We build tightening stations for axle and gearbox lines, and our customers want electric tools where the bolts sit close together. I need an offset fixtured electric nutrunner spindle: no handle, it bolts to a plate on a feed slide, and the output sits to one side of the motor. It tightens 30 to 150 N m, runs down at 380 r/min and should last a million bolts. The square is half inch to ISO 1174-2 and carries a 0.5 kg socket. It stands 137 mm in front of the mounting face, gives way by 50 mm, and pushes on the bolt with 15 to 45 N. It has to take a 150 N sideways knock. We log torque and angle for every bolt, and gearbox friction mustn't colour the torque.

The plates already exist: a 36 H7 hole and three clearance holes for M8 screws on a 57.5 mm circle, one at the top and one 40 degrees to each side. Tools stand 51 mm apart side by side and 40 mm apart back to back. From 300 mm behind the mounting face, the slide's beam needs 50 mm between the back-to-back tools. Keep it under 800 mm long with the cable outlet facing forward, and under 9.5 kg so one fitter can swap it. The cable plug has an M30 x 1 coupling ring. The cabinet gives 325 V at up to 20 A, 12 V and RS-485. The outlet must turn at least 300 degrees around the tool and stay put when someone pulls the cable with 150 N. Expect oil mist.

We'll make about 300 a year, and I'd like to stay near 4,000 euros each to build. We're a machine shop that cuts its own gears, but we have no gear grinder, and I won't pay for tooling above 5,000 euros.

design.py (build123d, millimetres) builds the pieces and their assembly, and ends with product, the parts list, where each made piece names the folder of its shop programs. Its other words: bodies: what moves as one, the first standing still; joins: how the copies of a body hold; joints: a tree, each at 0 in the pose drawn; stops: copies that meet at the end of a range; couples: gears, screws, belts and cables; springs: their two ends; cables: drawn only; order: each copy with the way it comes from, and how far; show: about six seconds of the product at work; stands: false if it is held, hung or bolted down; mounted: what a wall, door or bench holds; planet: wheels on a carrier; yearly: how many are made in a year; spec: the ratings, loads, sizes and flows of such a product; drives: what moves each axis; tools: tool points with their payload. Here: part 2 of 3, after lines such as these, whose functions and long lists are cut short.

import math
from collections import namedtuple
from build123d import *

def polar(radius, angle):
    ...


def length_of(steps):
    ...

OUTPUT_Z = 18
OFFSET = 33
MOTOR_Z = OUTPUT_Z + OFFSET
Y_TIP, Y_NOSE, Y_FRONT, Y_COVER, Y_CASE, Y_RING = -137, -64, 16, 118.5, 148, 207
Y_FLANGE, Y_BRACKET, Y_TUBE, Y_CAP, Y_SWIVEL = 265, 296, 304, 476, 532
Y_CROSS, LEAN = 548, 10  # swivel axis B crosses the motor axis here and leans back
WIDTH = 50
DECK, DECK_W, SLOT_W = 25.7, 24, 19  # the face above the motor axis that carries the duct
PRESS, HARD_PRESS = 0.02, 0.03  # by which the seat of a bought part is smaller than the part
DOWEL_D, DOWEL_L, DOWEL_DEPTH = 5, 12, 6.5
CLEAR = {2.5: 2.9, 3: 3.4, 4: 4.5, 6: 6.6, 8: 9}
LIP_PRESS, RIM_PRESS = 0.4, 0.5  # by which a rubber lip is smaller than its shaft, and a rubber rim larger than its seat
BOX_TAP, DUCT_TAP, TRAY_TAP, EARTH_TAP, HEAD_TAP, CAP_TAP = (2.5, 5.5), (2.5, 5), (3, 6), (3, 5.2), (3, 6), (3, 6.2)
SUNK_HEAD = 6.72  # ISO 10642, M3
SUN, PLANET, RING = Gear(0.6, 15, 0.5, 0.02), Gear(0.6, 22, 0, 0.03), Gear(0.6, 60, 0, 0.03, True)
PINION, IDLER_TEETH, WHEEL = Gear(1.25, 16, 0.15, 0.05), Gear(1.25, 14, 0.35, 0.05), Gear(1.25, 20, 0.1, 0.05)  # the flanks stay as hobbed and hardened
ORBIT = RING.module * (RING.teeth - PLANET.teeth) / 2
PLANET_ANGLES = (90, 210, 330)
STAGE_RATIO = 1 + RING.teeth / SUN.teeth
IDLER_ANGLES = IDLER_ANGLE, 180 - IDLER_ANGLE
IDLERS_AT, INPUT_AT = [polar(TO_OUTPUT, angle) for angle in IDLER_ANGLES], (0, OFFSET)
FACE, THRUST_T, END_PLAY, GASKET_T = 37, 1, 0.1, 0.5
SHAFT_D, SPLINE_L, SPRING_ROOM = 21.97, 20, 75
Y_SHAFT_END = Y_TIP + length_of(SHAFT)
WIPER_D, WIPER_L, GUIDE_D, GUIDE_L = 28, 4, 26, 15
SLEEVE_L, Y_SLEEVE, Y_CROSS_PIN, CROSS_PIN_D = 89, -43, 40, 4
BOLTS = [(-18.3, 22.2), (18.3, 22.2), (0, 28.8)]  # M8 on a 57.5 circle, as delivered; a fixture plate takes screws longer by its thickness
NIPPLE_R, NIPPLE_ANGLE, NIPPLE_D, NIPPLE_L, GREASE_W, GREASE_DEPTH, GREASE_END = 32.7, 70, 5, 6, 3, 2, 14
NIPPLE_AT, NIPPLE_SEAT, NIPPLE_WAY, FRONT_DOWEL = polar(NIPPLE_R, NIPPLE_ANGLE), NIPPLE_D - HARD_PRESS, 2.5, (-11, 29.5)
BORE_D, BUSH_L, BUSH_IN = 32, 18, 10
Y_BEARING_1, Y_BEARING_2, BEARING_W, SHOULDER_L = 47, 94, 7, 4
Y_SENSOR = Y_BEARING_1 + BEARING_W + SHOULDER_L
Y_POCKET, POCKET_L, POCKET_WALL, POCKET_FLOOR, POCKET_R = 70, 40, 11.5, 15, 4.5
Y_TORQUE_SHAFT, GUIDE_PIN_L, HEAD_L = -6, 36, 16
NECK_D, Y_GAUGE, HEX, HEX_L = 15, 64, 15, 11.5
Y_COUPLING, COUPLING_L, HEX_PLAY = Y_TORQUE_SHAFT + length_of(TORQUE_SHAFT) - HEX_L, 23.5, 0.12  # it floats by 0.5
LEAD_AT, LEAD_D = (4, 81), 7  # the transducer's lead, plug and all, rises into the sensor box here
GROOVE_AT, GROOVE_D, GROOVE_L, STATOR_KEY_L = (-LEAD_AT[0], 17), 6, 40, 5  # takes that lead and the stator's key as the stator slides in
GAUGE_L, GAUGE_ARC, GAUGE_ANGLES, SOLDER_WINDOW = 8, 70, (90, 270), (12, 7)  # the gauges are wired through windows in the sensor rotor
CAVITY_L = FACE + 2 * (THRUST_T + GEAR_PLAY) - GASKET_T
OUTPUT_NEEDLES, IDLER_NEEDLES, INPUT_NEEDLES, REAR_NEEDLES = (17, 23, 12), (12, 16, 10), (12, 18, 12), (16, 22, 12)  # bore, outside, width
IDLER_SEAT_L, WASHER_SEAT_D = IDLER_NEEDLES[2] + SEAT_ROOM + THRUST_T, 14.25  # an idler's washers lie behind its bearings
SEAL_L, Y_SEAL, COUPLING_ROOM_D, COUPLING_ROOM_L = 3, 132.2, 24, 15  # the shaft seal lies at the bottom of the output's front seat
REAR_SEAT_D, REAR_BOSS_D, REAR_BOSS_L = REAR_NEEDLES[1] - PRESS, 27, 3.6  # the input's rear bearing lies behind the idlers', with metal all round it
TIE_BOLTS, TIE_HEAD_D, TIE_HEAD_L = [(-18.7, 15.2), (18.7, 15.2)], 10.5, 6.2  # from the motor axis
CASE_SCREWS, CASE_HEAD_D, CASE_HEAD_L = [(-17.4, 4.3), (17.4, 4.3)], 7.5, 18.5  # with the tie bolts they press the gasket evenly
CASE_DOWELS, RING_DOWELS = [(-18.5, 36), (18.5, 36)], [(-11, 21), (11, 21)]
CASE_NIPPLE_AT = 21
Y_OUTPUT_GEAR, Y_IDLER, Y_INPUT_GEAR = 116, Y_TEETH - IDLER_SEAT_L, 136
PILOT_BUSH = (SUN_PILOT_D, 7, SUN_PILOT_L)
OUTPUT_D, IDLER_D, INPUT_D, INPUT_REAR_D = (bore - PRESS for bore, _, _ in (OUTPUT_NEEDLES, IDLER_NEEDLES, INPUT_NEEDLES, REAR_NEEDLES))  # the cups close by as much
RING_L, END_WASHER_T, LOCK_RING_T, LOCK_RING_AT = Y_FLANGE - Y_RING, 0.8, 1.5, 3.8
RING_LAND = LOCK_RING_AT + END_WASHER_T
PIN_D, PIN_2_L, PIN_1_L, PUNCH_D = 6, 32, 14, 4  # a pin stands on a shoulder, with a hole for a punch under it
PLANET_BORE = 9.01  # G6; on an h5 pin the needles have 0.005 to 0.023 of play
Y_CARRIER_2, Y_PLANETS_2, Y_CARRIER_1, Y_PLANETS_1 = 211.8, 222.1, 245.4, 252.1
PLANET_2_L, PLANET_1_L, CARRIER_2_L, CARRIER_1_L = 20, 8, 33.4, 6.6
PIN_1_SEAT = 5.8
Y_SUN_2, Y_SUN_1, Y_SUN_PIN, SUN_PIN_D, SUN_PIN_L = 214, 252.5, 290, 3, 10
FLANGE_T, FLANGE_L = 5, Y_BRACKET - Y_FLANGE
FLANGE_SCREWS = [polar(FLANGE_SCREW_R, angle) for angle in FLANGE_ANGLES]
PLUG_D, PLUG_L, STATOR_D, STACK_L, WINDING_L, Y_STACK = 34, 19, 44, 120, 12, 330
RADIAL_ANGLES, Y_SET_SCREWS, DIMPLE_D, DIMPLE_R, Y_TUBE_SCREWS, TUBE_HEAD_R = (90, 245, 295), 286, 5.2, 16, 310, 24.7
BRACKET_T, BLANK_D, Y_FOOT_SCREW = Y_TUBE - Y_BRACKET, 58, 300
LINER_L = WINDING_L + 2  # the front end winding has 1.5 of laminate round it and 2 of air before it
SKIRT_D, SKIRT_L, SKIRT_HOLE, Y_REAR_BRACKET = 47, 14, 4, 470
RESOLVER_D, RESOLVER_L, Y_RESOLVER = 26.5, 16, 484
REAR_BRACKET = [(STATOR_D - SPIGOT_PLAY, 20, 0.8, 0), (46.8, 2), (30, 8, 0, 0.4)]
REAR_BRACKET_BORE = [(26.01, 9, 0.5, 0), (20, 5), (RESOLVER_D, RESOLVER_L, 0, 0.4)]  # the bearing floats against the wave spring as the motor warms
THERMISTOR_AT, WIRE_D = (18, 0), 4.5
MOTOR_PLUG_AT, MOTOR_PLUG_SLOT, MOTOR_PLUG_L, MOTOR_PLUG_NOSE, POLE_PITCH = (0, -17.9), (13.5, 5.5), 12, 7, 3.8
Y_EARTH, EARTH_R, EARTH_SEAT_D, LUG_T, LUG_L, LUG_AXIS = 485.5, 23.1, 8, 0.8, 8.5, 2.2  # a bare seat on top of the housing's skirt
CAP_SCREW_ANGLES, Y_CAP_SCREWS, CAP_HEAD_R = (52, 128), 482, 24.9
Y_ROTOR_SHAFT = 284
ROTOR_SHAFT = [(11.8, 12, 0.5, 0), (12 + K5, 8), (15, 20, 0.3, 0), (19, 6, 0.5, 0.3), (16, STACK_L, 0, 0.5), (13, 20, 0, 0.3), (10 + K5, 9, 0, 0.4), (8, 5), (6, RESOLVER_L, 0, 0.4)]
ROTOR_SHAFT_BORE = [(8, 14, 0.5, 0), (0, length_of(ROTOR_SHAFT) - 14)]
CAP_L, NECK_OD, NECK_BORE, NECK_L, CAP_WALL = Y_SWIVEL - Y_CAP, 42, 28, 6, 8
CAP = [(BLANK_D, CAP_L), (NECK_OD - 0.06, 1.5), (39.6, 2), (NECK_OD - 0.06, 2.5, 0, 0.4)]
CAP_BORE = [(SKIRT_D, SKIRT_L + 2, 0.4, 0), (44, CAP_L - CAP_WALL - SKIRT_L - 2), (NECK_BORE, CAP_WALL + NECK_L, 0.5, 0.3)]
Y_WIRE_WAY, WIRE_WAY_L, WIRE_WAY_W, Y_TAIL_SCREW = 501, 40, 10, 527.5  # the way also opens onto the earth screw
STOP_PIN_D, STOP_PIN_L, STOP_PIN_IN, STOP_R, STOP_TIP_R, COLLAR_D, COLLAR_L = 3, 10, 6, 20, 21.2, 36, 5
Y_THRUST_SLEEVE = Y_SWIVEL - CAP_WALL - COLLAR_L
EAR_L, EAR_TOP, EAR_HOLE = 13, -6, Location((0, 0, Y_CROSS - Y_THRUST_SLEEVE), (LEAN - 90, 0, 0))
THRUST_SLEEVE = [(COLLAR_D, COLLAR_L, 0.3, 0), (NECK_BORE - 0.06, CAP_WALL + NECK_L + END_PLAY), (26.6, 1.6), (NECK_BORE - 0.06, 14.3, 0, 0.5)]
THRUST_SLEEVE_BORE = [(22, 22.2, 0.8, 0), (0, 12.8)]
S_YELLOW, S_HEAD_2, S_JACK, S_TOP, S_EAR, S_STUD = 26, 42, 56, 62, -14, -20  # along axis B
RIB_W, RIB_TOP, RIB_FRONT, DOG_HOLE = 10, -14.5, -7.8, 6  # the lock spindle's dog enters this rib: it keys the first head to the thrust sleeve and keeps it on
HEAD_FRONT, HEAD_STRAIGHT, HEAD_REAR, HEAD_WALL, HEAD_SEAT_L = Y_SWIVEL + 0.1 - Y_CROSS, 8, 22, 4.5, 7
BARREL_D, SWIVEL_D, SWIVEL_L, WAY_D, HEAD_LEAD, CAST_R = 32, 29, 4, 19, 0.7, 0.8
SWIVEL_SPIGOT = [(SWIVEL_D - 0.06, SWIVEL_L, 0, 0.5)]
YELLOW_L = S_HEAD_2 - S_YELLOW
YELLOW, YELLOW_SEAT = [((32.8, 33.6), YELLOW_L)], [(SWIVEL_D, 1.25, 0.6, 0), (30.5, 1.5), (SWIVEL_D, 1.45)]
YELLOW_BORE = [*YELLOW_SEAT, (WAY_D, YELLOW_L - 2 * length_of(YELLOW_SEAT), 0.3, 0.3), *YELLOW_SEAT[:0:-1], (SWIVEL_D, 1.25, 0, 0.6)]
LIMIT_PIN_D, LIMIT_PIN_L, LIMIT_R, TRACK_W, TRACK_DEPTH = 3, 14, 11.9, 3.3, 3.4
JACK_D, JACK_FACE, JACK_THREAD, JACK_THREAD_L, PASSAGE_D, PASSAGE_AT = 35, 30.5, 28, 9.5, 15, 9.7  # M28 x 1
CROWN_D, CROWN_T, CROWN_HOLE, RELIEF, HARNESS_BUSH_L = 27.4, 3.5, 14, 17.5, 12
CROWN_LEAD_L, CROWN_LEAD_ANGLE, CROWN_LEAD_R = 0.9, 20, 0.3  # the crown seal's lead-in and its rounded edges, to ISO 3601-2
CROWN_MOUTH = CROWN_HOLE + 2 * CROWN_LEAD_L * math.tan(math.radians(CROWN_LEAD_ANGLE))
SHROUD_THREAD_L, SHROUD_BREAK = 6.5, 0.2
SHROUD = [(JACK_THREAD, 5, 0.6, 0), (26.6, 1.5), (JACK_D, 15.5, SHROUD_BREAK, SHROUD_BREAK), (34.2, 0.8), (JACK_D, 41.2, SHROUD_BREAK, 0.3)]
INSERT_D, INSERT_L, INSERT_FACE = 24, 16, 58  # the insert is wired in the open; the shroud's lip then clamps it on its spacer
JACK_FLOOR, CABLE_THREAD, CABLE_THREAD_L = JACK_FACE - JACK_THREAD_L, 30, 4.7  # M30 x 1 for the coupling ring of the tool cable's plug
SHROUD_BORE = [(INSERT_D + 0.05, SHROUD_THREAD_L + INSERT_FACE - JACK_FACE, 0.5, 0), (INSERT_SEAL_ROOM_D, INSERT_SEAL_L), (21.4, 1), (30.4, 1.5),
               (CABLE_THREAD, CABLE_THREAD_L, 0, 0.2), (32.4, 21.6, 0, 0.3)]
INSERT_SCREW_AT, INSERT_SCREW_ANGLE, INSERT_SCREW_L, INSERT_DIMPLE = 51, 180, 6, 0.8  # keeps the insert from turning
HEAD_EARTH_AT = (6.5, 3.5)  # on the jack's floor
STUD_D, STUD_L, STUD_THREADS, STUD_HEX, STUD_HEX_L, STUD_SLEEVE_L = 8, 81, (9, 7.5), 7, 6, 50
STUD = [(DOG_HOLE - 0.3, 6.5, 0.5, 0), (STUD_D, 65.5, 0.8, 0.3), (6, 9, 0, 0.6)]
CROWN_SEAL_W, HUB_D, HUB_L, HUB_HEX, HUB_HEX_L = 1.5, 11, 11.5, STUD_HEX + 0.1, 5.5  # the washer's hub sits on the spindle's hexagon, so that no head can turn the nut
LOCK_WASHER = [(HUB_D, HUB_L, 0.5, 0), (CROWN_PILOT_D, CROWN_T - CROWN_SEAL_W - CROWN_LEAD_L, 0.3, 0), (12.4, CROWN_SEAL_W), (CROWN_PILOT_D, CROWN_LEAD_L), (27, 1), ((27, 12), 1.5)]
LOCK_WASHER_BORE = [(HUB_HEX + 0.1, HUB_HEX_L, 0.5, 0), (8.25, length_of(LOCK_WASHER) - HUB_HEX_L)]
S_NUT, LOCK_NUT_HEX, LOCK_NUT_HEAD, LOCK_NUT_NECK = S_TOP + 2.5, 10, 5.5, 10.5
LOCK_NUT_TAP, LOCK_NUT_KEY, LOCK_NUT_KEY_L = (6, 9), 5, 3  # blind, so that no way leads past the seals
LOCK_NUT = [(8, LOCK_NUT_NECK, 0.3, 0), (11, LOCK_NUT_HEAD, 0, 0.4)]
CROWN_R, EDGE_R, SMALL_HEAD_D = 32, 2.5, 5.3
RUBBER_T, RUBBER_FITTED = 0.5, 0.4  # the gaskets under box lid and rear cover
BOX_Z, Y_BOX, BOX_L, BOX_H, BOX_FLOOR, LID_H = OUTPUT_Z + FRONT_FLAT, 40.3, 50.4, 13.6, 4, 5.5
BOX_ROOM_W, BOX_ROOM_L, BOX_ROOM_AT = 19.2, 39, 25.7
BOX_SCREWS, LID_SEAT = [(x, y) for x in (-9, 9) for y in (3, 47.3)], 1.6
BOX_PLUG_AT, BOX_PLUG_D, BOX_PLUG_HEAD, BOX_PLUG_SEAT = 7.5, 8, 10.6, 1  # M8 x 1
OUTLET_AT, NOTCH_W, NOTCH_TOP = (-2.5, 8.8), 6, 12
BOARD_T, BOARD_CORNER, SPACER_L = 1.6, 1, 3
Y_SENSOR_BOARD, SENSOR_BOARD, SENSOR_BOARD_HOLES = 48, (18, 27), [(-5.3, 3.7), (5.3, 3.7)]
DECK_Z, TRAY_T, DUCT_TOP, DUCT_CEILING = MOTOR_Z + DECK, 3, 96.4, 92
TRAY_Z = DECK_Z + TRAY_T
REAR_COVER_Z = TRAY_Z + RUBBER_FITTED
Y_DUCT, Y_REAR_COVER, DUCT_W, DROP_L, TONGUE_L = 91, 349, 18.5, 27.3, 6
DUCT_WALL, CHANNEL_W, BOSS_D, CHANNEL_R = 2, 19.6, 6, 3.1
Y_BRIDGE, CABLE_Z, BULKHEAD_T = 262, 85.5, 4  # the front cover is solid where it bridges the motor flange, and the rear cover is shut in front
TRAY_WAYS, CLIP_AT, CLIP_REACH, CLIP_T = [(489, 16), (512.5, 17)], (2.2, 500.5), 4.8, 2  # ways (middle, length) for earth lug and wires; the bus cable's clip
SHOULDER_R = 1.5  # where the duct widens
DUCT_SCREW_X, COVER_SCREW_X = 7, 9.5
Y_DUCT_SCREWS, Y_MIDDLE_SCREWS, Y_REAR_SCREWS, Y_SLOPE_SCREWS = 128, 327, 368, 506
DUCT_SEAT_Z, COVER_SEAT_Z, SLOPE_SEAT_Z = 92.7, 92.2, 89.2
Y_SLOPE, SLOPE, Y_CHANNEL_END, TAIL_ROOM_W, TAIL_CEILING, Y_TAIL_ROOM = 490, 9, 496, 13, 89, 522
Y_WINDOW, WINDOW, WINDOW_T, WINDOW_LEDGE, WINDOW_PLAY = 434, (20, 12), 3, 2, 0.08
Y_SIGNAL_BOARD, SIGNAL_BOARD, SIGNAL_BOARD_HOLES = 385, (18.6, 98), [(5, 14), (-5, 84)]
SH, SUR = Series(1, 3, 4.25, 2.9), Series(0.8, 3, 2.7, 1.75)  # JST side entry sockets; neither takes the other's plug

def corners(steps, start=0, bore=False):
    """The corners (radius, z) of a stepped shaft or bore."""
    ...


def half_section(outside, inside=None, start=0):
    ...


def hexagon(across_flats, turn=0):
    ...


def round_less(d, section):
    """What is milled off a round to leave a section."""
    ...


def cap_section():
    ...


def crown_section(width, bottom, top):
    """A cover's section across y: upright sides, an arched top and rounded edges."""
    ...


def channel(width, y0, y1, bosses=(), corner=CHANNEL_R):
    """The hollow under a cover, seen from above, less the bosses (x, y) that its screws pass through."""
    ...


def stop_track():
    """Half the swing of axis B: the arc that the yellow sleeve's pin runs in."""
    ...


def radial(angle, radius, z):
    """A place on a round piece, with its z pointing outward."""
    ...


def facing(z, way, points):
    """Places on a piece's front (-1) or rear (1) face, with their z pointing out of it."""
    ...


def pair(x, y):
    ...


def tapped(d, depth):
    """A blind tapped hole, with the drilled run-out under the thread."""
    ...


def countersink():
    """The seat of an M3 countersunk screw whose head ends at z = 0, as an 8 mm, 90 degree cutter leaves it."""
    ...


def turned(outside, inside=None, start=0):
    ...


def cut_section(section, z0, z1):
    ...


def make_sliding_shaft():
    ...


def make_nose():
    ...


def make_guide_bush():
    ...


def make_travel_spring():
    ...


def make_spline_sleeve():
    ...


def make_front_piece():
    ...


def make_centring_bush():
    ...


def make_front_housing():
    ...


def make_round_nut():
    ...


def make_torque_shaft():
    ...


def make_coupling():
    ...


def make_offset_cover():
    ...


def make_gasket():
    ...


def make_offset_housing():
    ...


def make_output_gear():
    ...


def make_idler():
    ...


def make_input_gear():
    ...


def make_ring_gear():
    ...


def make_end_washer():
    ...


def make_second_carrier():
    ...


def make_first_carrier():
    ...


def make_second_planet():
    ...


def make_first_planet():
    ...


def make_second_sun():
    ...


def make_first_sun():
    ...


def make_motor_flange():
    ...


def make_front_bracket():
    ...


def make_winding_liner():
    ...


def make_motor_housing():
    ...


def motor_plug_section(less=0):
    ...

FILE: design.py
def make_rear_bracket():
    with BuildPart() as piece:
        revolve(half_section(REAR_BRACKET, REAR_BRACKET_BORE), Axis.Z)
        cut_section(motor_plug_section(), 0, length_of(REAR_BRACKET))
        with Locations(THERMISTOR_AT):
            Hole(WIRE_D / 2)
        with Locations(radial(90, STATOR_D / 2, Y_EARTH - Y_REAR_BRACKET)):
            tapped(*EARTH_TAP)
        with Locations([radial(angle, STATOR_D / 2, Y_CAP_SCREWS - Y_REAR_BRACKET) for angle in CAP_SCREW_ANGLES]):
            tapped(*CAP_TAP)
    return piece.part


def make_rotor_shaft():
    with BuildPart() as piece:
        revolve(half_section(ROTOR_SHAFT, ROTOR_SHAFT_BORE), Axis.Z)
        with Locations(radial(0, 0, Y_SUN_PIN - Y_ROTOR_SHAFT)):
            Hole(SUN_PIN_D / 2)
    return piece.part


# ================================================================ rear cap and swivel
def wire_way():
    with BuildSketch(Plane(radial(90, DECK, Y_WIRE_WAY - Y_CAP))) as section:
        SlotOverall(WIRE_WAY_L, WIRE_WAY_W)
    return section.sketch


def make_rear_cap():
    with BuildPart() as piece:
        revolve(half_section(CAP, CAP_BORE), Axis.Z)
        cut_section(round_less(BLANK_D + 2, cap_section()), 0, CAP_L)
        with Locations([radial(angle, CAP_HEAD_R, Y_CAP_SCREWS - Y_CAP) for angle in CAP_SCREW_ANGLES]):
            add(countersink(), mode=Mode.SUBTRACT)
        extrude(wire_way(), 8, dir=(0, -1, 0), mode=Mode.SUBTRACT)
        with Locations([Location((x, DECK, z), (-90, 0, 0)) for x, z in pair(COVER_SCREW_X, Y_SLOPE_SCREWS - Y_CAP)]):
            Hole(1.25, 10)
        with Locations(radial(90, DECK, Y_TAIL_SCREW - Y_CAP)):
            tapped(*TRAY_TAP)
        with Locations(facing(CAP_L - CAP_WALL, -1, [(0, -STOP_R)])):
            Hole((STOP_PIN_D - HARD_PRESS) / 2, STOP_PIN_IN)
    return piece.part


def make_thrust_sleeve():
    end = length_of(THRUST_SLEEVE)
    with BuildPart() as piece:
        revolve(half_section(THRUST_SLEEVE, THRUST_SLEEVE_BORE), Axis.Z)
        with Locations((0, EAR_TOP, end)):
            Box(40, 30, EAR_L, align=(Align.CENTER, Align.MIN, Align.MAX), mode=Mode.SUBTRACT)
        with Locations(EAR_HOLE):
            Hole(STUD_D / 2, 20)
        with Locations(radial(90, COLLAR_D / 2, COLLAR_L / 2)):
            Hole((STOP_PIN_D - HARD_PRESS) / 2, STOP_PIN_L)
    return piece.part


def cup_section(radius, front, straight, rear):
    """Half of a cup along y with a well rounded bottom."""
    corner = rear - straight
    with BuildSketch() as section:
        with BuildLine():
            Polyline((radius, straight), (radius, front), (0, front), (0, rear), (radius - 0.62 * corner, rear))
            Bezier((radius, straight), (radius, straight + 0.7 * corner), (radius - 0.2 * corner, rear), (radius - 0.62 * corner, rear))
        make_face()
    return section.sketch


NECK = Location((0, 0, 0), (-LEAN, 0, 0))


def first_head_body(front=HEAD_FRONT):
    """Along y, with its origin where the two swivel axes cross."""
    with BuildPart() as body:
        revolve(cup_section(WIDTH / 2, front, HEAD_STRAIGHT, HEAD_REAR), Axis.Y)
        with Locations(NECK):
            add(turned([(BARREL_D, S_YELLOW - 10)], start=10))
        fillet(body.edges(Select.NEW), CAST_R)
    return body.part


def first_head_room(front=HEAD_FRONT):
    with BuildPart() as room:
        revolve(cup_section(WIDTH / 2 - HEAD_WALL, front, HEAD_STRAIGHT, HEAD_REAR - HEAD_WALL), Axis.Y)
        with Locations((0, RIB_FRONT, RIB_TOP)):
            Box(RIB_W, WIDTH, WIDTH / 2, align=(Align.CENTER, Align.MIN, Align.MAX), mode=Mode.SUBTRACT)
        fillet(room.edges(Select.NEW), CAST_R)
    return room.part


def make_first_head():
    with BuildPart() as piece:
        add(first_head_body())
        with Locations(NECK):
            add(turned(SWIVEL_SPIGOT, start=S_YELLOW))
            add(turned([(WAY_D, 30)], start=10), mode=Mode.SUBTRACT)
        add(first_head_room(), mode=Mode.SUBTRACT)
        with Locations(NECK):
            Hole(DOG_HOLE / 2, 1 - S_STUD)
        with Locations(Location((0, HEAD_FRONT, 0), (90, 0, 0))):
            CounterSinkHole(NECK_OD / 2, NECK_OD / 2 + HEAD_LEAD, HEAD_SEAT_L, 90)
        extrude(stop_track().moved(NECK * Pos(0, 0, S_YELLOW + SWIVEL_L)), TRACK_DEPTH, dir=-NECK.z_axis.direction, mode=Mode.SUBTRACT)
    return piece.part


def make_yellow_sleeve():
    with BuildPart() as piece:
        revolve(half_section(YELLOW, YELLOW_BORE), Axis.Z)
        with Locations((0, LIMIT_R)):
            Hole((LIMIT_PIN_D - HARD_PRESS) / 2)
    return piece.part


JACK_AXIS, PASSAGE = Location((0, 0, S_JACK - S_HEAD_2), (90, 0, 0)), Location((0, -JACK_FACE, PASSAGE_AT), (90, 0, 0))


def second_head_body(spigot, face=JACK_FACE):
    """Along z from its shoulder, with the jack toward -y."""
    top = S_TOP - S_HEAD_2
    with BuildPart() as boss:
        with BuildSketch(Plane.YZ):
            with BuildLine():
                Polyline((14.5, 0), (0, 0), (0, face), (JACK_D / 2, face), (JACK_D / 2, 20))
                Bezier((14.5, 0), (16.3, 2), (JACK_D / 2, 10), (JACK_D / 2, 20))
            make_face()
        revolve(axis=Axis.Z)
    with BuildPart() as body:
        with Locations(JACK_AXIS):
            add(boss.part)
        with Locations((0, -RELIEF, 0.4)):
            Box(JACK_D, JACK_D, 10, align=(Align.CENTER, Align.MIN, Align.MAX), mode=Mode.SUBTRACT)
        with BuildSketch(Plane.XZ):
            with BuildLine():
                foot = [(r, -z) for r, z in corners(spigot)]
                Polyline((BARREL_D / 2, 9), (BARREL_D / 2, 0), *foot, (0, foot[-1][1]), (0, top + 1), (CROWN_D / 2 - 0.4, top + 1))
                TangentArc((BARREL_D / 2, 9), (CROWN_D / 2 - 0.4, top + 1), tangent=(0, 1))
            make_face()
        revolve(axis=Axis.Z)
        with BuildSketch(Plane.YZ):
            crown = Polygon((-14.5, top), (20, top), (20, top + 13), (-24, top + 13), align=None)
            fillet(crown.vertices().sort_by_distance((-14.5, top))[0], CAST_R)
        extrude(amount=JACK_D, both=True, mode=Mode.SUBTRACT)
    return body.part


def make_second_head():
    top = S_TOP - S_HEAD_2
    with BuildPart() as piece:
        add(second_head_body(SWIVEL_SPIGOT))
        add(turned([(WAY_D, SWIVEL_L + top - CROWN_T)], start=-SWIVEL_L), mode=Mode.SUBTRACT)
        with Locations((0, 0, top)):
            CounterSinkHole(CROWN_HOLE / 2, CROWN_MOUTH / 2, CROWN_T, 2 * CROWN_LEAD_ANGLE)
        fillet(piece.edges(Select.LAST).filter_by(GeomType.CIRCLE).sort_by(Axis.Z)[-2:], CROWN_LEAD_R)
        with Locations(JACK_AXIS * Pos(0, 0, JACK_FACE)):
            Hole(JACK_THREAD / 2, JACK_THREAD_L - 1.6)
            Hole((JACK_THREAD - 1) / 2, JACK_THREAD_L)
        with Locations(PASSAGE):
            Hole(PASSAGE_D / 2, JACK_FACE - 3)
        with Locations(JACK_AXIS * Pos(*HEAD_EARTH_AT, JACK_FLOOR)):
            tapped(*HEAD_TAP)
        cut_section(stop_track(), -SWIVEL_L, TRACK_DEPTH - SWIVEL_L)
    return piece.part


def make_shroud():
    with BuildPart() as piece:
        revolve(half_section(SHROUD, SHROUD_BORE, -SHROUD_THREAD_L), Axis.Z)
        with Locations(radial(INSERT_SCREW_ANGLE, JACK_D / 2, INSERT_SCREW_AT - JACK_FACE)):
            Hole(1.5, 8)
    return piece.part


def make_lock_spindle():
    with BuildPart() as piece:
        revolve(half_section(STUD), Axis.Z)  # screwed into the ear, where a head could not be put in
        cut_section(round_less(2 * STUD_D, hexagon(STUD_HEX)), length_of(STUD[:2]) - STUD_HEX_L, length_of(STUD[:2]))
    return piece.part


def make_lock_washer():
    foot = -CROWN_T - HUB_L
    with BuildPart() as piece:
        revolve(half_section(LOCK_WASHER, LOCK_WASHER_BORE, foot), Axis.Z)
        cut_section(hexagon(HUB_HEX), foot, foot + HUB_HEX_L)
    return piece.part


def make_lock_nut():
    with BuildPart() as piece:
        revolve(half_section(LOCK_NUT, start=-LOCK_NUT_NECK), Axis.Z)
        cut_section(round_less(14, hexagon(LOCK_NUT_HEX)), 0, LOCK_NUT_HEAD)
        with Locations(facing(-LOCK_NUT_NECK, -1, [(0, 0)])):
            tapped(*LOCK_NUT_TAP)
        with Locations((0, 0, LOCK_NUT_HEAD)):
            Hole(LOCK_NUT_KEY / 2 + 0.05, LOCK_NUT_KEY_L + 0.8)
        cut_section(hexagon(LOCK_NUT_KEY + 0.05), LOCK_NUT_HEAD - LOCK_NUT_KEY_L, LOCK_NUT_HEAD)
    return piece.part


# ================================================================ sensor box and duct: x across, y along, z up
def screw_seats(points, seat):
    """Counterbored holes for the M2.5 screws of a cover."""
    with Locations([(x, y, seat + 10) for x, y in points]):
        CounterBoreHole(CLEAR[2.5] / 2, SMALL_HEAD_D / 2, 10, 60)


def on_sensor_board(points):
    return [(x, Y_SENSOR_BOARD - Y_BOX + y) for x, y in points]

def box_room():
    return channel(BOX_ROOM_W, BOX_ROOM_AT - BOX_ROOM_L / 2, BOX_ROOM_AT + BOX_ROOM_L / 2)


def make_sensor_box():
    with BuildPart() as piece:
        Box(DECK_W, BOX_L, BOX_H, align=(Align.CENTER, Align.MIN, Align.MIN))
        cut_section(box_room(), BOX_FLOOR, BOX_H)
        with Locations(BOX_SCREWS):
            Hole(CLEAR[2.5] / 2)
        with Locations(on_sensor_board(SENSOR_BOARD_HOLES)):
            Hole(1.25)
        with Locations((LEAD_AT[0], LEAD_AT[1] - Y_BOX)):
            Hole(LEAD_D / 2)
        with Locations(Location((0, 0, BOX_PLUG_AT), (90, 0, 0))):
            CounterBoreHole(BOX_PLUG_D / 2, BOX_PLUG_HEAD / 2, BOX_PLUG_SEAT, 8)
        with Locations(Location((OUTLET_AT[0], BOX_L, OUTLET_AT[1]), (-90, 0, 0))):
            Hole(LEAD_D / 2, 7)
    return piece.part


def cover_gasket(length, rooms, screws):
    with BuildSketch() as section:
        Rectangle(DECK_W, length, align=(Align.CENTER, Align.MIN))
        add(rooms, mode=Mode.SUBTRACT)
        with Locations(screws):
            Circle(CLEAR[2.5] / 2, mode=Mode.SUBTRACT)
    return section.sketch


def lid_gasket_section():
    return cover_gasket(BOX_L, [box_room()], BOX_SCREWS)


def make_lid_gasket():
    with BuildPart() as piece:
        extrude(lid_gasket_section(), RUBBER_T, dir=(0, 0, 1))
    return piece.part


def make_box_lid():
    with BuildPart() as piece:
        extrude(crown_section(DECK_W, 0, LID_H), BOX_L, dir=(0, 1, 0))
        screw_seats(BOX_SCREWS, LID_SEAT)
    return piece.part


FRONT_COVER_L, FRONT_COVER_DROP = Y_BRACKET - Y_DUCT, BOX_Z + 0.1 - DECK_Z
FRONT_COVER_SCREWS = pair(DUCT_SCREW_X, Y_DUCT_SCREWS - Y_DUCT)
FRONT_ROOMS = [(DUCT_W - 2 * DUCT_WALL, y0, y1, (), 5.1) for y0, y1 in ((DUCT_WALL, 33), (41, Y_BRIDGE - Y_DUCT))]
CABLE_WAY = (10, 20, 54)
BRIDGE_HOLE, BRIDGE_L = Location((0, FRONT_COVER_L + TONGUE_L, CABLE_Z - DECK_Z), (-90, 0, 0)), Y_BRACKET + TONGUE_L - Y_BRIDGE
FRONT_CEILING, WAY_CEILING, TONGUE_TOP = 15.5, 13, DUCT_CEILING - 0.1 - DECK_Z


def make_front_cover():
    along = (Align.CENTER, Align.MIN, Align.MIN)
    with BuildPart() as piece:
        extrude(crown_section(DUCT_W, 0, DUCT_TOP - DECK_Z), FRONT_COVER_L, dir=(0, 1, 0))
        with Locations((0, 0, FRONT_COVER_DROP)):
            Box(DUCT_W, DROP_L, -FRONT_COVER_DROP, align=along)
        with Locations((0, FRONT_COVER_L, TRAY_T)):
            Box(DUCT_W, TONGUE_L, TONGUE_TOP - TRAY_T, align=along)  # tucks under the middle cover
        for room in FRONT_ROOMS:
            cut_section(channel(*room), FRONT_COVER_DROP, FRONT_CEILING)
        cut_section(channel(*CABLE_WAY), 0, WAY_CEILING)
        with Locations(BRIDGE_HOLE):
            Hole(LEAD_D / 2, BRIDGE_L + 2)
        screw_seats(FRONT_COVER_SCREWS, DUCT_SEAT_Z - DECK_Z)
        with BuildSketch(Plane.XY.offset(BOX_Z + NOTCH_TOP - DECK_Z)):
            with Locations((OUTLET_AT[0], 0)):
                SlotCenterToCenter(2 * NOTCH_W, NOTCH_W, rotation=90)
        extrude(amount=-NOTCH_TOP, mode=Mode.SUBTRACT)  # open below, so that the cover lifts off the cable
    return piece.part


MIDDLE_L, REAR_L = Y_REAR_COVER - Y_BRACKET - END_PLAY, Y_SWIVEL - Y_REAR_COVER
MIDDLE_SCREWS = pair(COVER_SCREW_X, Y_MIDDLE_SCREWS - Y_BRACKET)
REAR_SCREWS, SLOPE_SCREWS = pair(COVER_SCREW_X, Y_REAR_SCREWS - Y_REAR_COVER), pair(COVER_SCREW_X, Y_SLOPE_SCREWS - Y_REAR_COVER)
MIDDLE_CHANNEL = (DUCT_W + 0.1, -4, MIDDLE_L + 4, MIDDLE_SCREWS)
REAR_CHANNEL = (CHANNEL_W, BULKHEAD_T, Y_CHANNEL_END - Y_REAR_COVER, REAR_SCREWS)
BULKHEAD_HOLE = Location((0, 0, CABLE_Z - REAR_COVER_Z), (90, 0, 0))
TAIL_ROOM = (TAIL_ROOM_W, Y_CHANNEL_END - Y_REAR_COVER - 8, Y_TAIL_ROOM - Y_REAR_COVER)


def middle_outline():
    with BuildSketch() as section:
        Rectangle(DECK_W, MIDDLE_L, align=(Align.CENTER, Align.MIN))
        fillet(section.vertices().group_by(Axis.Y)[0], SHOULDER_R)
    return section.sketch


def make_middle_cover():
    with BuildPart() as piece:
        extrude(crown_section(DECK_W, 0, DUCT_TOP - TRAY_Z), MIDDLE_L, dir=(0, 1, 0))
        extrude(middle_outline(), DUCT_TOP - DECK_Z, mode=Mode.INTERSECT)
        cut_section(channel(*MIDDLE_CHANNEL), 0, DUCT_CEILING - TRAY_Z)
        screw_seats(MIDDLE_SCREWS, COVER_SEAT_Z - TRAY_Z)
    return piece.part


def window_section(less=0):
    with BuildSketch() as section:
        RectangleRounded(WINDOW[0] - 2 * less, WINDOW[1] - 2 * less, 1.6)
    return section.sketch


def make_rear_cover():
    top, window = DUCT_TOP - REAR_COVER_Z, Pos(0, Y_WINDOW - Y_REAR_COVER)
    slope = Location((0, Y_SLOPE - Y_REAR_COVER, top), (-SLOPE, 0, 0))
    with BuildPart() as piece:
        extrude(crown_section(DECK_W, 0, top), REAR_L, dir=(0, 1, 0))
        extrude(crown_section(DECK_W, -50, 0).moved(slope), REAR_L, both=True, mode=Mode.INTERSECT)
        cut_section(channel(*REAR_CHANNEL), 0, DUCT_CEILING - REAR_COVER_Z)
        cut_section(channel(*TAIL_ROOM), 0, TAIL_CEILING - REAR_COVER_Z)
        with Locations(BULKHEAD_HOLE):
            Hole(LEAD_D / 2, BULKHEAD_T + 1)
        cut_section(window_section().moved(window), top - WINDOW_T, top)
        cut_section(window_section(WINDOW_LEDGE).moved(window), 0, top)
        screw_seats(REAR_SCREWS, COVER_SEAT_Z - REAR_COVER_Z)
        screw_seats(SLOPE_SCREWS, SLOPE_SEAT_Z - REAR_COVER_Z)
    return piece.part


def duct_gasket_section():
    return cover_gasket(REAR_L, [channel(*REAR_CHANNEL), channel(*TAIL_ROOM)], REAR_SCREWS + SLOPE_SCREWS)


def make_duct_gasket():
    with BuildPart() as piece:
        extrude(duct_gasket_section(), RUBBER_T, dir=(0, 0, 1))
    return piece.part


def make_window():
    with BuildPart() as piece:
        extrude(window_section(WINDOW_PLAY), WINDOW_T)
        extrude(crown_section(DECK_W, -10, WINDOW_T), WINDOW[1], both=True, mode=Mode.INTERSECT)
    return piece.part


def on_tray(points):
    return [(x, y - Y_BRACKET) for x, y in points]


SIGNAL_BOARD_SCREWS = [(x, Y_SIGNAL_BOARD + y) for x, y in SIGNAL_BOARD_HOLES]
TRAY_TAPS = on_tray(pair(COVER_SCREW_X, Y_MIDDLE_SCREWS) + pair(COVER_SCREW_X, Y_REAR_SCREWS) + SIGNAL_BOARD_SCREWS + [CLIP_AT])
TRAY_SCREWS, TRAY_CLEAR = on_tray([(0, Y_FOOT_SCREW), (0, Y_TAIL_SCREW)]), on_tray(pair(COVER_SCREW_X, Y_SLOPE_SCREWS))
TRAY_SINK_D = 6.9


def tray_section():
    with BuildSketch() as section:
        Rectangle(DECK_W, Y_SWIVEL - Y_BRACKET, align=(Align.CENTER, Align.MIN))
        for y, length in TRAY_WAYS:
            with Locations((0, y - Y_BRACKET)):
                SlotOverall(length, WIRE_WAY_W, rotation=90, mode=Mode.SUBTRACT)
    return section.sketch


def make_tray():
    with BuildPart() as piece:
        extrude(tray_section(), TRAY_T)
        for d, points in (2.5, TRAY_TAPS), (CLEAR[2.5], TRAY_CLEAR):
            with Locations(points):
                Hole(d / 2)
        with Locations([(x, y, TRAY_T) for x, y in TRAY_SCREWS]):
            CounterSinkHole(CLEAR[3] / 2, TRAY_SINK_D / 2, counter_sink_angle=90)
    return piece.part


def bare_board(size, holes):
    with BuildPart() as piece:
        with BuildSketch():
            RectangleRounded(*size, BOARD_CORNER, align=(Align.CENTER, Align.MIN))
            with Locations(holes):
                Circle(1.35, mode=Mode.SUBTRACT)
        extrude(amount=BOARD_T)
    return piece.part


def make_signal_board():
    return bare_board(SIGNAL_BOARD, SIGNAL_BOARD_HOLES)


def make_sensor_board():
    return bare_board(SENSOR_BOARD, SENSOR_BOARD_HOLES)


# ================================================================ bought parts
CAP_HEADS = {2.5: (4.5, 2), 3: (5.5, 2.5), 4: (7, 3), 6: (10, 5), 8: (13, 6)}  # head, key


def cap_screw(d, length):
    head, key = CAP_HEADS[d]
    with BuildPart() as piece:
        revolve(half_section([(d, length, min(0.12 * d, 0.6), 0), (head, d, 0, min(0.09 * d, 0.7))], start=-length), Axis.Z)
        cut_section(hexagon(key, 30), 0.45 * d, d)
    return piece.part


def countersunk_screw(d, length):
    with BuildPart() as piece:
        revolve(half_section([(d, length - 0.62 * d, 0.3, 0), ((d, 2.24 * d), 0.62 * d)], start=-length), Axis.Z)
        cut_section(hexagon(2), -1.32, 0)
    return piece.part


def set_screw(d, length):
    with BuildPart() as piece:
        revolve(half_section([(d, length, 0.12 * d, 0)], start=-length), Axis.Z)
        cut_section(hexagon(d / 2), -0.62 * d, 0)
    return piece.part


def pin(d, length):
    return turned([(d, length, d / 10, d / 10)])


def ring(bore, d, width, edge=0):
    return turned([(d, width, edge, edge)], [(bore, width)])


def ball_bearing(bore, d, width):
    """Inner ring with its raceway, and outer ring with balls and seals."""
    split, land, track = round(bore + 0.32 * (d - bore), 1), width / 2 - 1, 2
    inner = turned([(split, land), (split - 1.2, track), (split, land)], [(bore, width, 0.3, 0.3)])
    return inner, turned([(d, width, 0.3, 0.3)], [(split + 0.1, land + 0.02), (split - 1.1, track - 0.04), (split + 0.1, land + 0.02)])


def open_ring(bore, d, width, gap=3):
    with BuildPart() as piece:
        add(ring(bore, d, width))
        Box(gap, d, 3 * width, align=(Align.CENTER, Align.MIN, Align.CENTER), mode=Mode.SUBTRACT)
    return piece.part


def o_ring(bore, cord):
    with BuildPart() as piece:
        Torus((bore + cord) / 2, cord / 2)
    return piece.part


def lip_seal(shaft, seat, width):
    """A rim and a thin lip, whose edge lies at z = 0."""
    lip, heel, rim = (shaft - LIP_PRESS) / 2, shaft / 2 + 0.8, (seat + RIM_PRESS) / 2
    with BuildPart() as piece:
        with BuildSketch(Plane.XZ):
            Polygon((lip, 0), (lip + 0.6, 0), (heel + 0.6, width / 2), (heel + 0.9, width / 2), (heel + 0.9, 0), (rim, 0), (rim, width),
                    (heel, width), (heel, width / 2), align=None)
        revolve(axis=Axis.Z)
    return piece.part


def make_wiper():
    return lip_seal(SHAFT_D, WIPER_D, WIPER_L)


def make_shaft_seal():
    return lip_seal(OUTPUT_D, OUTPUT_NEEDLES[1], SEAL_L)


def make_sensor_rotor():
    length = Y_BEARING_2 - Y_SENSOR
    with BuildPart() as piece:
        revolve(half_section([(23.4, SHOULDER_L), (26.4, length - 1), (23.4, 1)], [(20.05, length + SHOULDER_L)]), Axis.Z)
        with BuildSketch(*[Plane(radial(angle, 0, Y_GAUGE + GAUGE_L / 2 - Y_SENSOR + SHOULDER_L)) for angle in GAUGE_ANGLES]):
            RectangleRounded(*SOLDER_WINDOW, 1.5)
        extrude(amount=BORE_D / 2, mode=Mode.SUBTRACT)
    return piece.part


def make_sensor_stator():
    length = Y_BEARING_2 - Y_SENSOR
    with BuildPart() as piece:
        add(ring(27, BORE_D - 0.04, length, 0.3))
        with Locations((*GROOVE_AT, length - STATOR_KEY_L - 0.5)):
            add(turned([(GROOVE_D - 0.2, STATOR_KEY_L)]))  # the leads come out of this key's front face
    return piece.part


def make_motor_stator():
    outside = [(40.5, WINDING_L, 3, 0), (STATOR_D - 0.04, STACK_L, 0.3, 0.3), (40.5, WINDING_L, 0, 2)]
    return turned(outside, [(27, WINDING_L, 2, 0), (25, STACK_L), (27, WINDING_L, 0, 2)], -WINDING_L)


def make_motor_rotor():
    return turned([(24, STACK_L, 0.3, 0.3)], [(16.04, STACK_L, 0.5, 0.5)])


def motor_plug_nose(less):
    """One end is square, so that the plug goes in one way only."""
    length, width = (size - less for size in MOTOR_PLUG_SLOT)
    with BuildSketch() as section:
        with Locations(MOTOR_PLUG_AT):
            SlotOverall(length, width)
            Rectangle(length / 2 - 0.5, width, align=(Align.MIN, Align.CENTER))
    return section.sketch


def make_motor_socket():
    length = length_of(REAR_BRACKET[:2])
    with BuildPart() as piece:
        extrude(motor_plug_section(0.1), length)
        cut_section(motor_plug_nose(1.9), length - MOTOR_PLUG_NOSE, length)
    return piece.part


def make_motor_plug():
    with BuildPart() as piece:
        extrude(motor_plug_section(0.1), MOTOR_PLUG_L)
        extrude(motor_plug_nose(1.95), -MOTOR_PLUG_NOSE)
    return piece.part


def make_cable_clip():
    """A P clip, with its screw hole at the origin and its eye toward -x."""
    eye = 2.8 + CLIP_T
    with BuildPart() as piece:
        Cylinder(2.5, CLIP_T, align=(Align.CENTER, Align.CENTER, Align.MIN))
        Box(CLIP_REACH, 5, CLIP_T, align=(Align.MAX, Align.CENTER, Align.MIN))
        Hole(1.35)
        with Locations(Location((-CLIP_REACH, 0, eye / 2 + 0.1), (90, 0, 0))):
            Cylinder(eye / 2, 5)
            Hole(1.4)
    return piece.part


def make_grommet():
    barb = (LEAD_D + RIM_PRESS, LEAD_D - 0.2), 1.5
    return turned([(LEAD_D + 1.5, 1), (LEAD_D, 2), barb, barb], [(2.8, 6)], -1)


def make_grease_nipple():
    with BuildPart() as piece:
        add(turned([(NIPPLE_D, NIPPLE_L, 0.4, 0)], [(1.5, NIPPLE_L - 2.5), (0, 1.3), ((2, 4.2), 1.2)], -NIPPLE_L))
        with Locations((0, 0, -1.4)):
            Sphere(1.15)
    return piece.part


def make_box_plug():
    with BuildPart() as piece:
        revolve(half_section([(8, 5, 0.5, 0), (BOX_PLUG_HEAD - 0.2, 1.3, 0, 0.2)], start=-5), Axis.Z)
        cut_section(hexagon(4, 30), -2, 1.3)
    return piece.part


def make_strain_gauge():
    with BuildPart() as piece:
        with BuildSketch(Plane.XZ):
            with Locations((NECK_D / 2, 0)):
                Rectangle(0.2, GAUGE_L, align=(Align.MIN, Align.MIN))
        revolve(axis=Axis.Z, revolution_arc=GAUGE_ARC)
    return piece.part


def make_jack_insert():
    with BuildPart() as piece:
        revolve(half_section([(INSERT_D, INSERT_L, 0.3, 0.3)], start=-INSERT_L), Axis.Z)
        with Locations(radial(INSERT_SCREW_ANGLE, INSERT_D / 2, INSERT_SCREW_AT - INSERT_FACE)):
            Hole(1.6, INSERT_DIMPLE)
        add(turned([(21, 1)], [(19, 1)]))
        with PolarLocations(6.2, 7, 12):
            CounterBoreHole(1, 1.6, 1, 9)
        Hole(1, 9)
        with PolarLocations(3, 4, 45):
            Hole(0.5, 6)
    return piece.part


def make_earth_lug():
    with BuildPart() as piece:
        add(ring(3.2, 5.6, LUG_T))
        with Locations((3.5, 0, 0.4)):
            Box(2, 2.6, 0.6, align=(Align.CENTER, Align.CENTER, Align.MIN))
        with Locations(Location((LUG_L, 0, LUG_AXIS), (0, -90, 0))):
            add(ring(2.3, 3.4, LUG_L - 3.5))
    return piece.part


def socket(ways, series=SH):
    """A side entry socket with its keyed plug, which faces +y."""
    width = (ways - 1) * series.pitch + series.ends
    with BuildPart() as piece:
        Box(width, series.length, series.height, align=(Align.CENTER, Align.MAX, Align.MIN))
        with Locations((0, 0, 0.3)):
            Box(width - 1, 1.5, series.height - 0.6, align=(Align.CENTER, Align.MIN, Align.MIN))
    return piece.part


# ================================================================ places
def on_axis(y, z, at=(0, 0), turn=0):
    return Plane((0, y, z), x_dir=(-1, 0, 0), z_dir=(0, 1, 0)).location * Location((*at, 0), turn)


def on_output(y, at=(0, 0), turn=0):
    return on_axis(y, OUTPUT_Z, at, turn)


def on_motor(y, at=(0, 0), turn=0):
    return on_axis(y, MOTOR_Z, at, turn)


def on_b(s):
    return Pos(0, Y_CROSS, MOTOR_Z) * NECK * Pos(0, 0, s)


def on_jack(d):
    return on_b(S_HEAD_2) * JACK_AXIS * Pos(0, 0, d)


def meshed(driver, turn, follower, line):
    """The turn of a gear that meshes with another, which sees it in the direction of line."""
    return line + 180 + 180 / follower.teeth - (turn - line) * driver.teeth / follower.teeth


FORWARD = Rot(180, 0, 0)  # a screw whose head faces the square drive
IDLER_TURNS = [meshed(WHEEL, 0, IDLER_TEETH, angle) for angle in IDLER_ANGLES]
INPUT_TURN = meshed(IDLER_TEETH, IDLER_TURNS[0], PINION, math.degrees(math.atan2(OFFSET - IDLERS_AT[0][1], -IDLERS_AT[0][0]))) % (360 / PINION.teeth)
ORBIT_2 = [angle + INPUT_TURN for angle in PLANET_ANGLES]
SUN_2_TURN = (90 + 180 / SUN.teeth + STAGE_RATIO * INPUT_TURN) % (360 / SUN.teeth)
ORBIT_1 = [angle + SUN_2_TURN for angle in PLANET_ANGLES]
SUN_1_TURN = 90 + 180 / SUN.teeth + STAGE_RATIO * SUN_2_TURN
ROLL = 1 - RING.teeth / PLANET.teeth
Y_FLOOR = Y_CASE + CAVITY_L
SENSOR_BOARD_Z, SIGNAL_BOARD_Z = BOX_Z + BOX_FLOOR + SPACER_L, TRAY_Z + SPACER_L
SENSOR_BOARD_SCREWS = [(x, Y_SENSOR_BOARD + y) for x, y in SENSOR_BOARD_HOLES]
SENSOR_SOCKETS = {"J1": (SENSOR_BOARD[0] / 4, SENSOR_BOARD[1] - 1, 0), "J2": (-SENSOR_BOARD[0] / 4, SENSOR_BOARD[1] - 0.8, 0)}  # x, y of the mouth, turn
SIGNAL_SOCKETS = {"J1": (-5, SIGNAL_BOARD[1] - 0.8, 0), "J2": (4, SIGNAL_BOARD[1] - 0.8, 0), "J3": (0, 0.8, 180)}
Y_BRACKET_BACK = Y_REAR_BRACKET + length_of(REAR_BRACKET[:2])
EARTH_SEAT, HEAD_EARTH_SEAT = on_motor(Y_EARTH) * radial(90, EARTH_R, 0), on_jack(JACK_FLOOR) * Location(HEAD_EARTH_AT, 180)


def on_board(y0, z, x, y, turn):
    return Location((x, y0 + y, z + BOARD_T), turn)


if __name__ == "__main__":
    dowel, nipple, round_nut, end_washer = pin(DOWEL_D, DOWEL_L), make_grease_nipple(), make_round_nut(), make_end_washer()
    inner_6804, outer_6804 = ball_bearing(20, BORE_D, BEARING_W)
    inner_6001, outer_6001 = ball_bearing(12, 28, 8)
    inner_6000, outer_6000 = ball_bearing(10, 26, 8)
    output_needles, idler_needles = ring(*OUTPUT_NEEDLES, 0.4), ring(*IDLER_NEEDLES, 0.4)
    output_washer, idler_washer, idler = ring(18, 25, THRUST_T), ring(8, 14, THRUST_T), make_idler()
    second_planet, first_planet, second_pin, first_pin = make_second_planet(), make_first_planet(), pin(PIN_D, PIN_2_L), pin(PIN_D, PIN_1_L)
    second_cage, first_cage = ring(PIN_D + 0.02, PLANET_BORE - 0.02, 9.9), ring(PIN_D + 0.02, PLANET_BORE - 0.02, 7.9)
    lock_ring, gauge, stop_pin, swivel_seal = open_ring(34.55, 39.15, LOCK_RING_T, 6), make_strain_gauge(), pin(STOP_PIN_D, STOP_PIN_L), o_ring(28.5, 1)
    mounting_bolt, module_screw, tie_bolt, flange_screw = cap_screw(8, 80), cap_screw(8, 20), cap_screw(6, 90), cap_screw(6, 12)
    long_screw, cover_screw, board_screw, sunk_screw = cap_screw(2.5, 20), cap_screw(2.5, 16), cap_screw(2.5, 8), countersunk_screw(3, 8)
    motor_set_screw, spacer, socket_5 = set_screw(5, 8), ring(2.7, 5, SPACER_L), socket(5)
    case_screw, earth_screw, earth_lug, grommet = cap_screw(4, 50), cap_screw(3, 6), make_earth_lug(), make_grommet()
    washers_at = (Y_CASE - GASKET_T, Y_FLOOR - THRUST_T)

    assembly = Compound(children=[
        on_output(Y_CASE) * make_offset_housing(),  # Offset housing-1
        on_output(Y_TIP) * make_sliding_shaft(),  # Sliding shaft-1
        on_output(Y_NOSE) * make_nose(),  # Nose-1
        on_output(Y_NOSE) * make_wiper(),  # Wiper-1
        on_output(Y_NOSE + WIPER_L + 1) * make_guide_bush(),  # Guide bush-1
        on_output(Y_SHAFT_END - SPRING_ROOM) * make_travel_spring(),  # Travel spring-1
        on_output(Y_SLEEVE) * make_spline_sleeve(),  # Spline sleeve-1
        on_output(Y_SHAFT_END - SPLINE_L - 1.2) * open_ring(23.25, 26.75, 1.2, 6),  # Shaft stop ring-1
        on_output(Y_CROSS_PIN) * radial(0, -14, 0) * ring(2.4, CROSS_PIN_D, 28, 0.4),  # Cross pin-1
        on_output(0) * make_front_piece(),  # Front piece-1
        on_output(Y_FRONT - BUSH_IN) * make_centring_bush(),  # Centring bush-1
        on_output(0, NIPPLE_AT) * FORWARD * nipple,  # Grease nipple-1
        on_output(Y_CASE + CASE_NIPPLE_AT, (WIDTH / 2, OFFSET)) * Rot(0, 90, 0) * nipple,  # Grease nipple-2
        *[on_output(0, at) * FORWARD * mounting_bolt for at in BOLTS[:2]],  # Mounting bolt
        on_output(0, BOLTS[2]) * FORWARD * cap_screw(8, 30),  # Mounting screw-1
        *[on_output(Y_POCKET, at) * round_nut for at in BOLTS[:2]],  # Round nut
        *[on_output(Y_POCKET + POCKET_L, at) * FORWARD * module_screw for at in BOLTS[:2]],  # Module screw
        on_output(Y_FRONT) * make_front_housing(),  # Front housing-1
        on_output(Y_FRONT - DOWEL_L / 2, FRONT_DOWEL) * dowel,  # Dowel-1
        on_output(Y_COVER - DOWEL_L / 2, BOLTS[2]) * dowel,  # Dowel-2
        *[on_output(Y_CASE - DOWEL_L / 2, at) * dowel for at in CASE_DOWELS],  # Dowel
        *[on_motor(Y_RING - DOWEL_L / 2, at) * dowel for at in RING_DOWELS],  # Dowel
        on_output(Y_TORQUE_SHAFT) * make_torque_shaft(),  # Torque shaft-1
        *[on_output(Y_GAUGE, turn=angle - GAUGE_ARC / 2) * gauge for angle in GAUGE_ANGLES],  # Strain gauge
        *[on_output(y) * inner_6804 for y in (Y_BEARING_1, Y_BEARING_2)],  # Transducer inner ring
        *[on_output(y) * outer_6804 for y in (Y_BEARING_1, Y_BEARING_2)],  # Transducer outer ring
        on_output(Y_SENSOR) * make_sensor_stator(),  # Sensor stator-1
        on_output(Y_SENSOR - SHOULDER_L) * make_sensor_rotor(),  # Sensor rotor-1
        on_output(Y_BEARING_2 + BEARING_W) * open_ring(19, 23.6, 1.2),  # Transducer circlip-1
        on_output(Y_COUPLING) * make_coupling(),  # Coupling-1
        on_output(Y_COVER) * make_offset_cover(),  # Offset cover-1
        on_output(Y_CASE - GASKET_T) * make_gasket(),  # Gasket-1
        on_output(Y_SEAL + SEAL_L) * FORWARD * make_shaft_seal(),  # Shaft seal-1
        *[on_motor(Y_COVER + TIE_HEAD_L, at) * FORWARD * tie_bolt for at in TIE_BOLTS],  # Tie bolt
        *[on_output(Y_RING - CASE_HEAD_L, at) * case_screw for at in CASE_SCREWS],  # Case screw
        on_output(Y_OUTPUT_GEAR) * make_output_gear(),  # Output gear-1
        *[on_output(Y_IDLER, at, turn) * idler for at, turn in zip(IDLERS_AT, IDLER_TURNS)],  # Idler
        on_motor(Y_INPUT_GEAR, turn=INPUT_TURN) * make_input_gear(),  # Input gear-1
        on_motor(Y_SUN_2 - 0.2) * ring(*PILOT_BUSH, 0.3),  # Pilot bush-1
        *[on_output(y) * output_needles for y in (washers_at[0] - OUTPUT_NEEDLES[2], Y_FLOOR)],  # Output needle bearing
        *[on_output(y, at) * idler_needles for at in IDLERS_AT for y in (washers_at[0] - IDLER_NEEDLES[2], Y_FLOOR)],  # Idler needle bearing
        on_motor(washers_at[0] - INPUT_NEEDLES[2]) * ring(*INPUT_NEEDLES, 0.4),  # Input needle bearing-1
        on_motor(Y_RING + REAR_BOSS_L - REAR_NEEDLES[2]) * ring(*REAR_NEEDLES, 0.4),  # Rear needle bearing-1
        *[on_output(y) * output_washer for y in washers_at],  # Output thrust washer
        *[on_output(y, at) * idler_washer for at in IDLERS_AT for y in (washers_at[0] - IDLER_SEAT_L, Y_FLOOR + IDLER_SEAT_L - THRUST_T)],  # Idler thrust washer
        on_motor(washers_at[0]) * ring(13, 19, THRUST_T),  # Input thrust washer-1
        on_motor(washers_at[1]) * ring(17, 24, THRUST_T),  # Rear thrust washer-1
        on_motor(Y_RING) * make_ring_gear(),  # Ring gear-1
        *[on_motor(y) * end_washer for y in (Y_RING + LOCK_RING_AT, Y_FLANGE - RING_LAND)],  # End washer
        *[on_motor(y) * lock_ring for y in (Y_RING + LOCK_RING_AT - LOCK_RING_T, Y_FLANGE - LOCK_RING_AT)],  # Lock ring
        on_motor(Y_CARRIER_2, turn=INPUT_TURN) * make_second_carrier(),  # Second carrier-1
        *[on_motor(Y_PLANETS_2, polar(ORBIT, a), a - INPUT_TURN * (1 - ROLL)) * second_planet for a in ORBIT_2],  # Second planet
        *[on_motor(Y_PLANETS_2 + 0.05 + z, polar(ORBIT, a)) * second_cage for a in ORBIT_2 for z in (0, 10)],  # Second needle cage
        *[on_motor(Y_CARRIER_2 + CARRIER_2_L - PIN_2_L, polar(ORBIT, a)) * second_pin for a in ORBIT_2],  # Second planet pin
        on_motor(Y_SUN_2, turn=SUN_2_TURN) * make_second_sun(),  # Second sun-1
        on_motor(Y_CARRIER_1, turn=SUN_2_TURN) * make_first_carrier(),  # First carrier-1
        *[on_motor(Y_PLANETS_1, polar(ORBIT, a), a - SUN_2_TURN * (1 - ROLL)) * first_planet for a in ORBIT_1],  # First planet
        *[on_motor(Y_PLANETS_1 + 0.05, polar(ORBIT, a)) * first_cage for a in ORBIT_1],  # First needle cage
        *[on_motor(Y_CARRIER_1 + CARRIER_1_L - PIN_1_SEAT, polar(ORBIT, a)) * first_pin for a in ORBIT_1],  # First planet pin
        on_motor(Y_SUN_1, turn=SUN_1_TURN) * make_first_sun(),  # First sun-1
        on_motor(Y_FLANGE) * make_motor_flange(),  # Motor flange-1
        *[on_motor(Y_FLANGE + FLANGE_T, at) * flange_screw for at in FLANGE_SCREWS],  # Flange screw
        *[on_motor(Y_SET_SCREWS) * radial(a, DIMPLE_R + 8, 0) * motor_set_screw for a in RADIAL_ANGLES],  # Motor set screw
        on_motor(Y_BRACKET) * make_front_bracket(),  # Front bracket-1
        on_motor(Y_TUBE) * make_motor_housing(),  # Motor housing-1
        on_motor(Y_REAR_BRACKET) * make_rear_bracket(),  # Rear bracket-1
        *[on_motor(Y_TUBE_SCREWS) * radial(a, TUBE_HEAD_R, 0) * sunk_screw for a in RADIAL_ANGLES],  # Countersunk screw
        *[on_motor(Y_CAP_SCREWS) * radial(a, CAP_HEAD_R, 0) * sunk_screw for a in CAP_SCREW_ANGLES],  # Countersunk screw
        *[Pos(x, Y_BRACKET + y, TRAY_Z - (TRAY_SINK_D - SUNK_HEAD) / 2) * sunk_screw for x, y in TRAY_SCREWS],  # Countersunk screw
        on_motor(Y_STACK - LINER_L) * make_winding_liner(),  # Winding liner-1
        on_motor(Y_STACK) * make_motor_stator(),  # Motor stator-1
        on_motor(Y_STACK) * make_motor_rotor(),  # Motor rotor-1
        on_motor(Y_ROTOR_SHAFT, turn=SUN_1_TURN) * make_rotor_shaft(),  # Rotor shaft-1
        on_motor(Y_SUN_PIN) * radial(SUN_1_TURN, -SUN_PIN_L / 2, 0) * ring(1.8, SUN_PIN_D, SUN_PIN_L, 0.3),  # Sun pin-1
        on_motor(Y_BRACKET) * inner_6001,  # Front inner ring-1
        on_motor(Y_BRACKET) * outer_6001,  # Front outer ring-1
        on_motor(Y_BRACKET + BRACKET_T) * open_ring(23.6, 29.35, 1.2, 6),  # Motor circlip-1
        on_motor(Y_REAR_BRACKET) * inner_6000,  # Rear inner ring-1
        on_motor(Y_REAR_BRACKET) * outer_6000,  # Rear outer ring-1
        on_motor(Y_REAR_BRACKET + 8) * ring(20.5, 25.6, 1),  # Wave spring-1

        on_motor(Y_RESOLVER) * ring(15.4, RESOLVER_D - 0.04, RESOLVER_L, 0.3),  # Resolver stator-1
        on_motor(Y_RESOLVER) * ring(6.04, 14.8, RESOLVER_L, 0.3),  # Resolver rotor-1
        on_motor(Y_REAR_BRACKET - 1, THERMISTOR_AT) * ring(3.2, WIRE_D - 0.1, Y_BRACKET_BACK - Y_REAR_BRACKET + 2),  # Lead sleeve-1
        on_motor(Y_REAR_BRACKET) * make_motor_socket(),  # Motor socket-1
        on_motor(Y_BRACKET_BACK) * make_motor_plug(),  # Motor plug-1
        *[seat * earth_lug for seat in (EARTH_SEAT, HEAD_EARTH_SEAT)],  # Earth lug
        *[seat * Pos(0, 0, LUG_T) * earth_screw for seat in (EARTH_SEAT, HEAD_EARTH_SEAT)],  # Earth screw
        on_motor(Y_CAP) * make_rear_cap(),  # Rear cap-1
        on_motor(Y_SWIVEL - CAP_WALL + STOP_PIN_IN - STOP_PIN_L, (0, -STOP_R)) * stop_pin,  # Stop pin-1
        on_motor(Y_THRUST_SLEEVE) * radial(90, STOP_TIP_R - STOP_PIN_L, COLLAR_L / 2) * stop_pin,  # Stop pin-2
        on_motor(Y_THRUST_SLEEVE) * make_thrust_sleeve(),  # Thrust sleeve-1
        on_motor(Y_THRUST_SLEEVE + 0.2) * ring(20, THRUST_SLEEVE_BORE[0][0] - 0.1, 22),  # Sleeve bush-1
        on_motor(Y_SWIVEL + NECK_L + 0.1) * open_ring(26.6, 33, 1.5),  # Swivel circlip-1
        on_motor(Y_CAP + length_of(CAP[:2]) + CAP[2][1] / 2) * o_ring(39.5, 1.5),  # Neck seal-1
        Pos(0, Y_CROSS, MOTOR_Z) * make_first_head(),  # First head-1
        *[on_b(s) * swivel_seal for s in (S_YELLOW + SWIVEL_L / 2, S_HEAD_2 - SWIVEL_L / 2)],  # Swivel seal
        on_b(S_YELLOW) * make_yellow_sleeve(),  # Yellow sleeve-1
        on_b(S_YELLOW + (YELLOW_L - LIMIT_PIN_L) / 2) * Pos(0, LIMIT_R) * pin(LIMIT_PIN_D, LIMIT_PIN_L),  # Limit pin-1
        on_b(S_HEAD_2) * make_second_head(),  # Second head-1
        on_b(S_HEAD_2) * PASSAGE * Pos(0, 0, -JACK_THREAD_L - HARNESS_BUSH_L) * ring(13.4, PASSAGE_D - 0.1, HARNESS_BUSH_L),  # Harness bush-1
        on_b(S_STUD) * make_lock_spindle(),  # Lock spindle-1
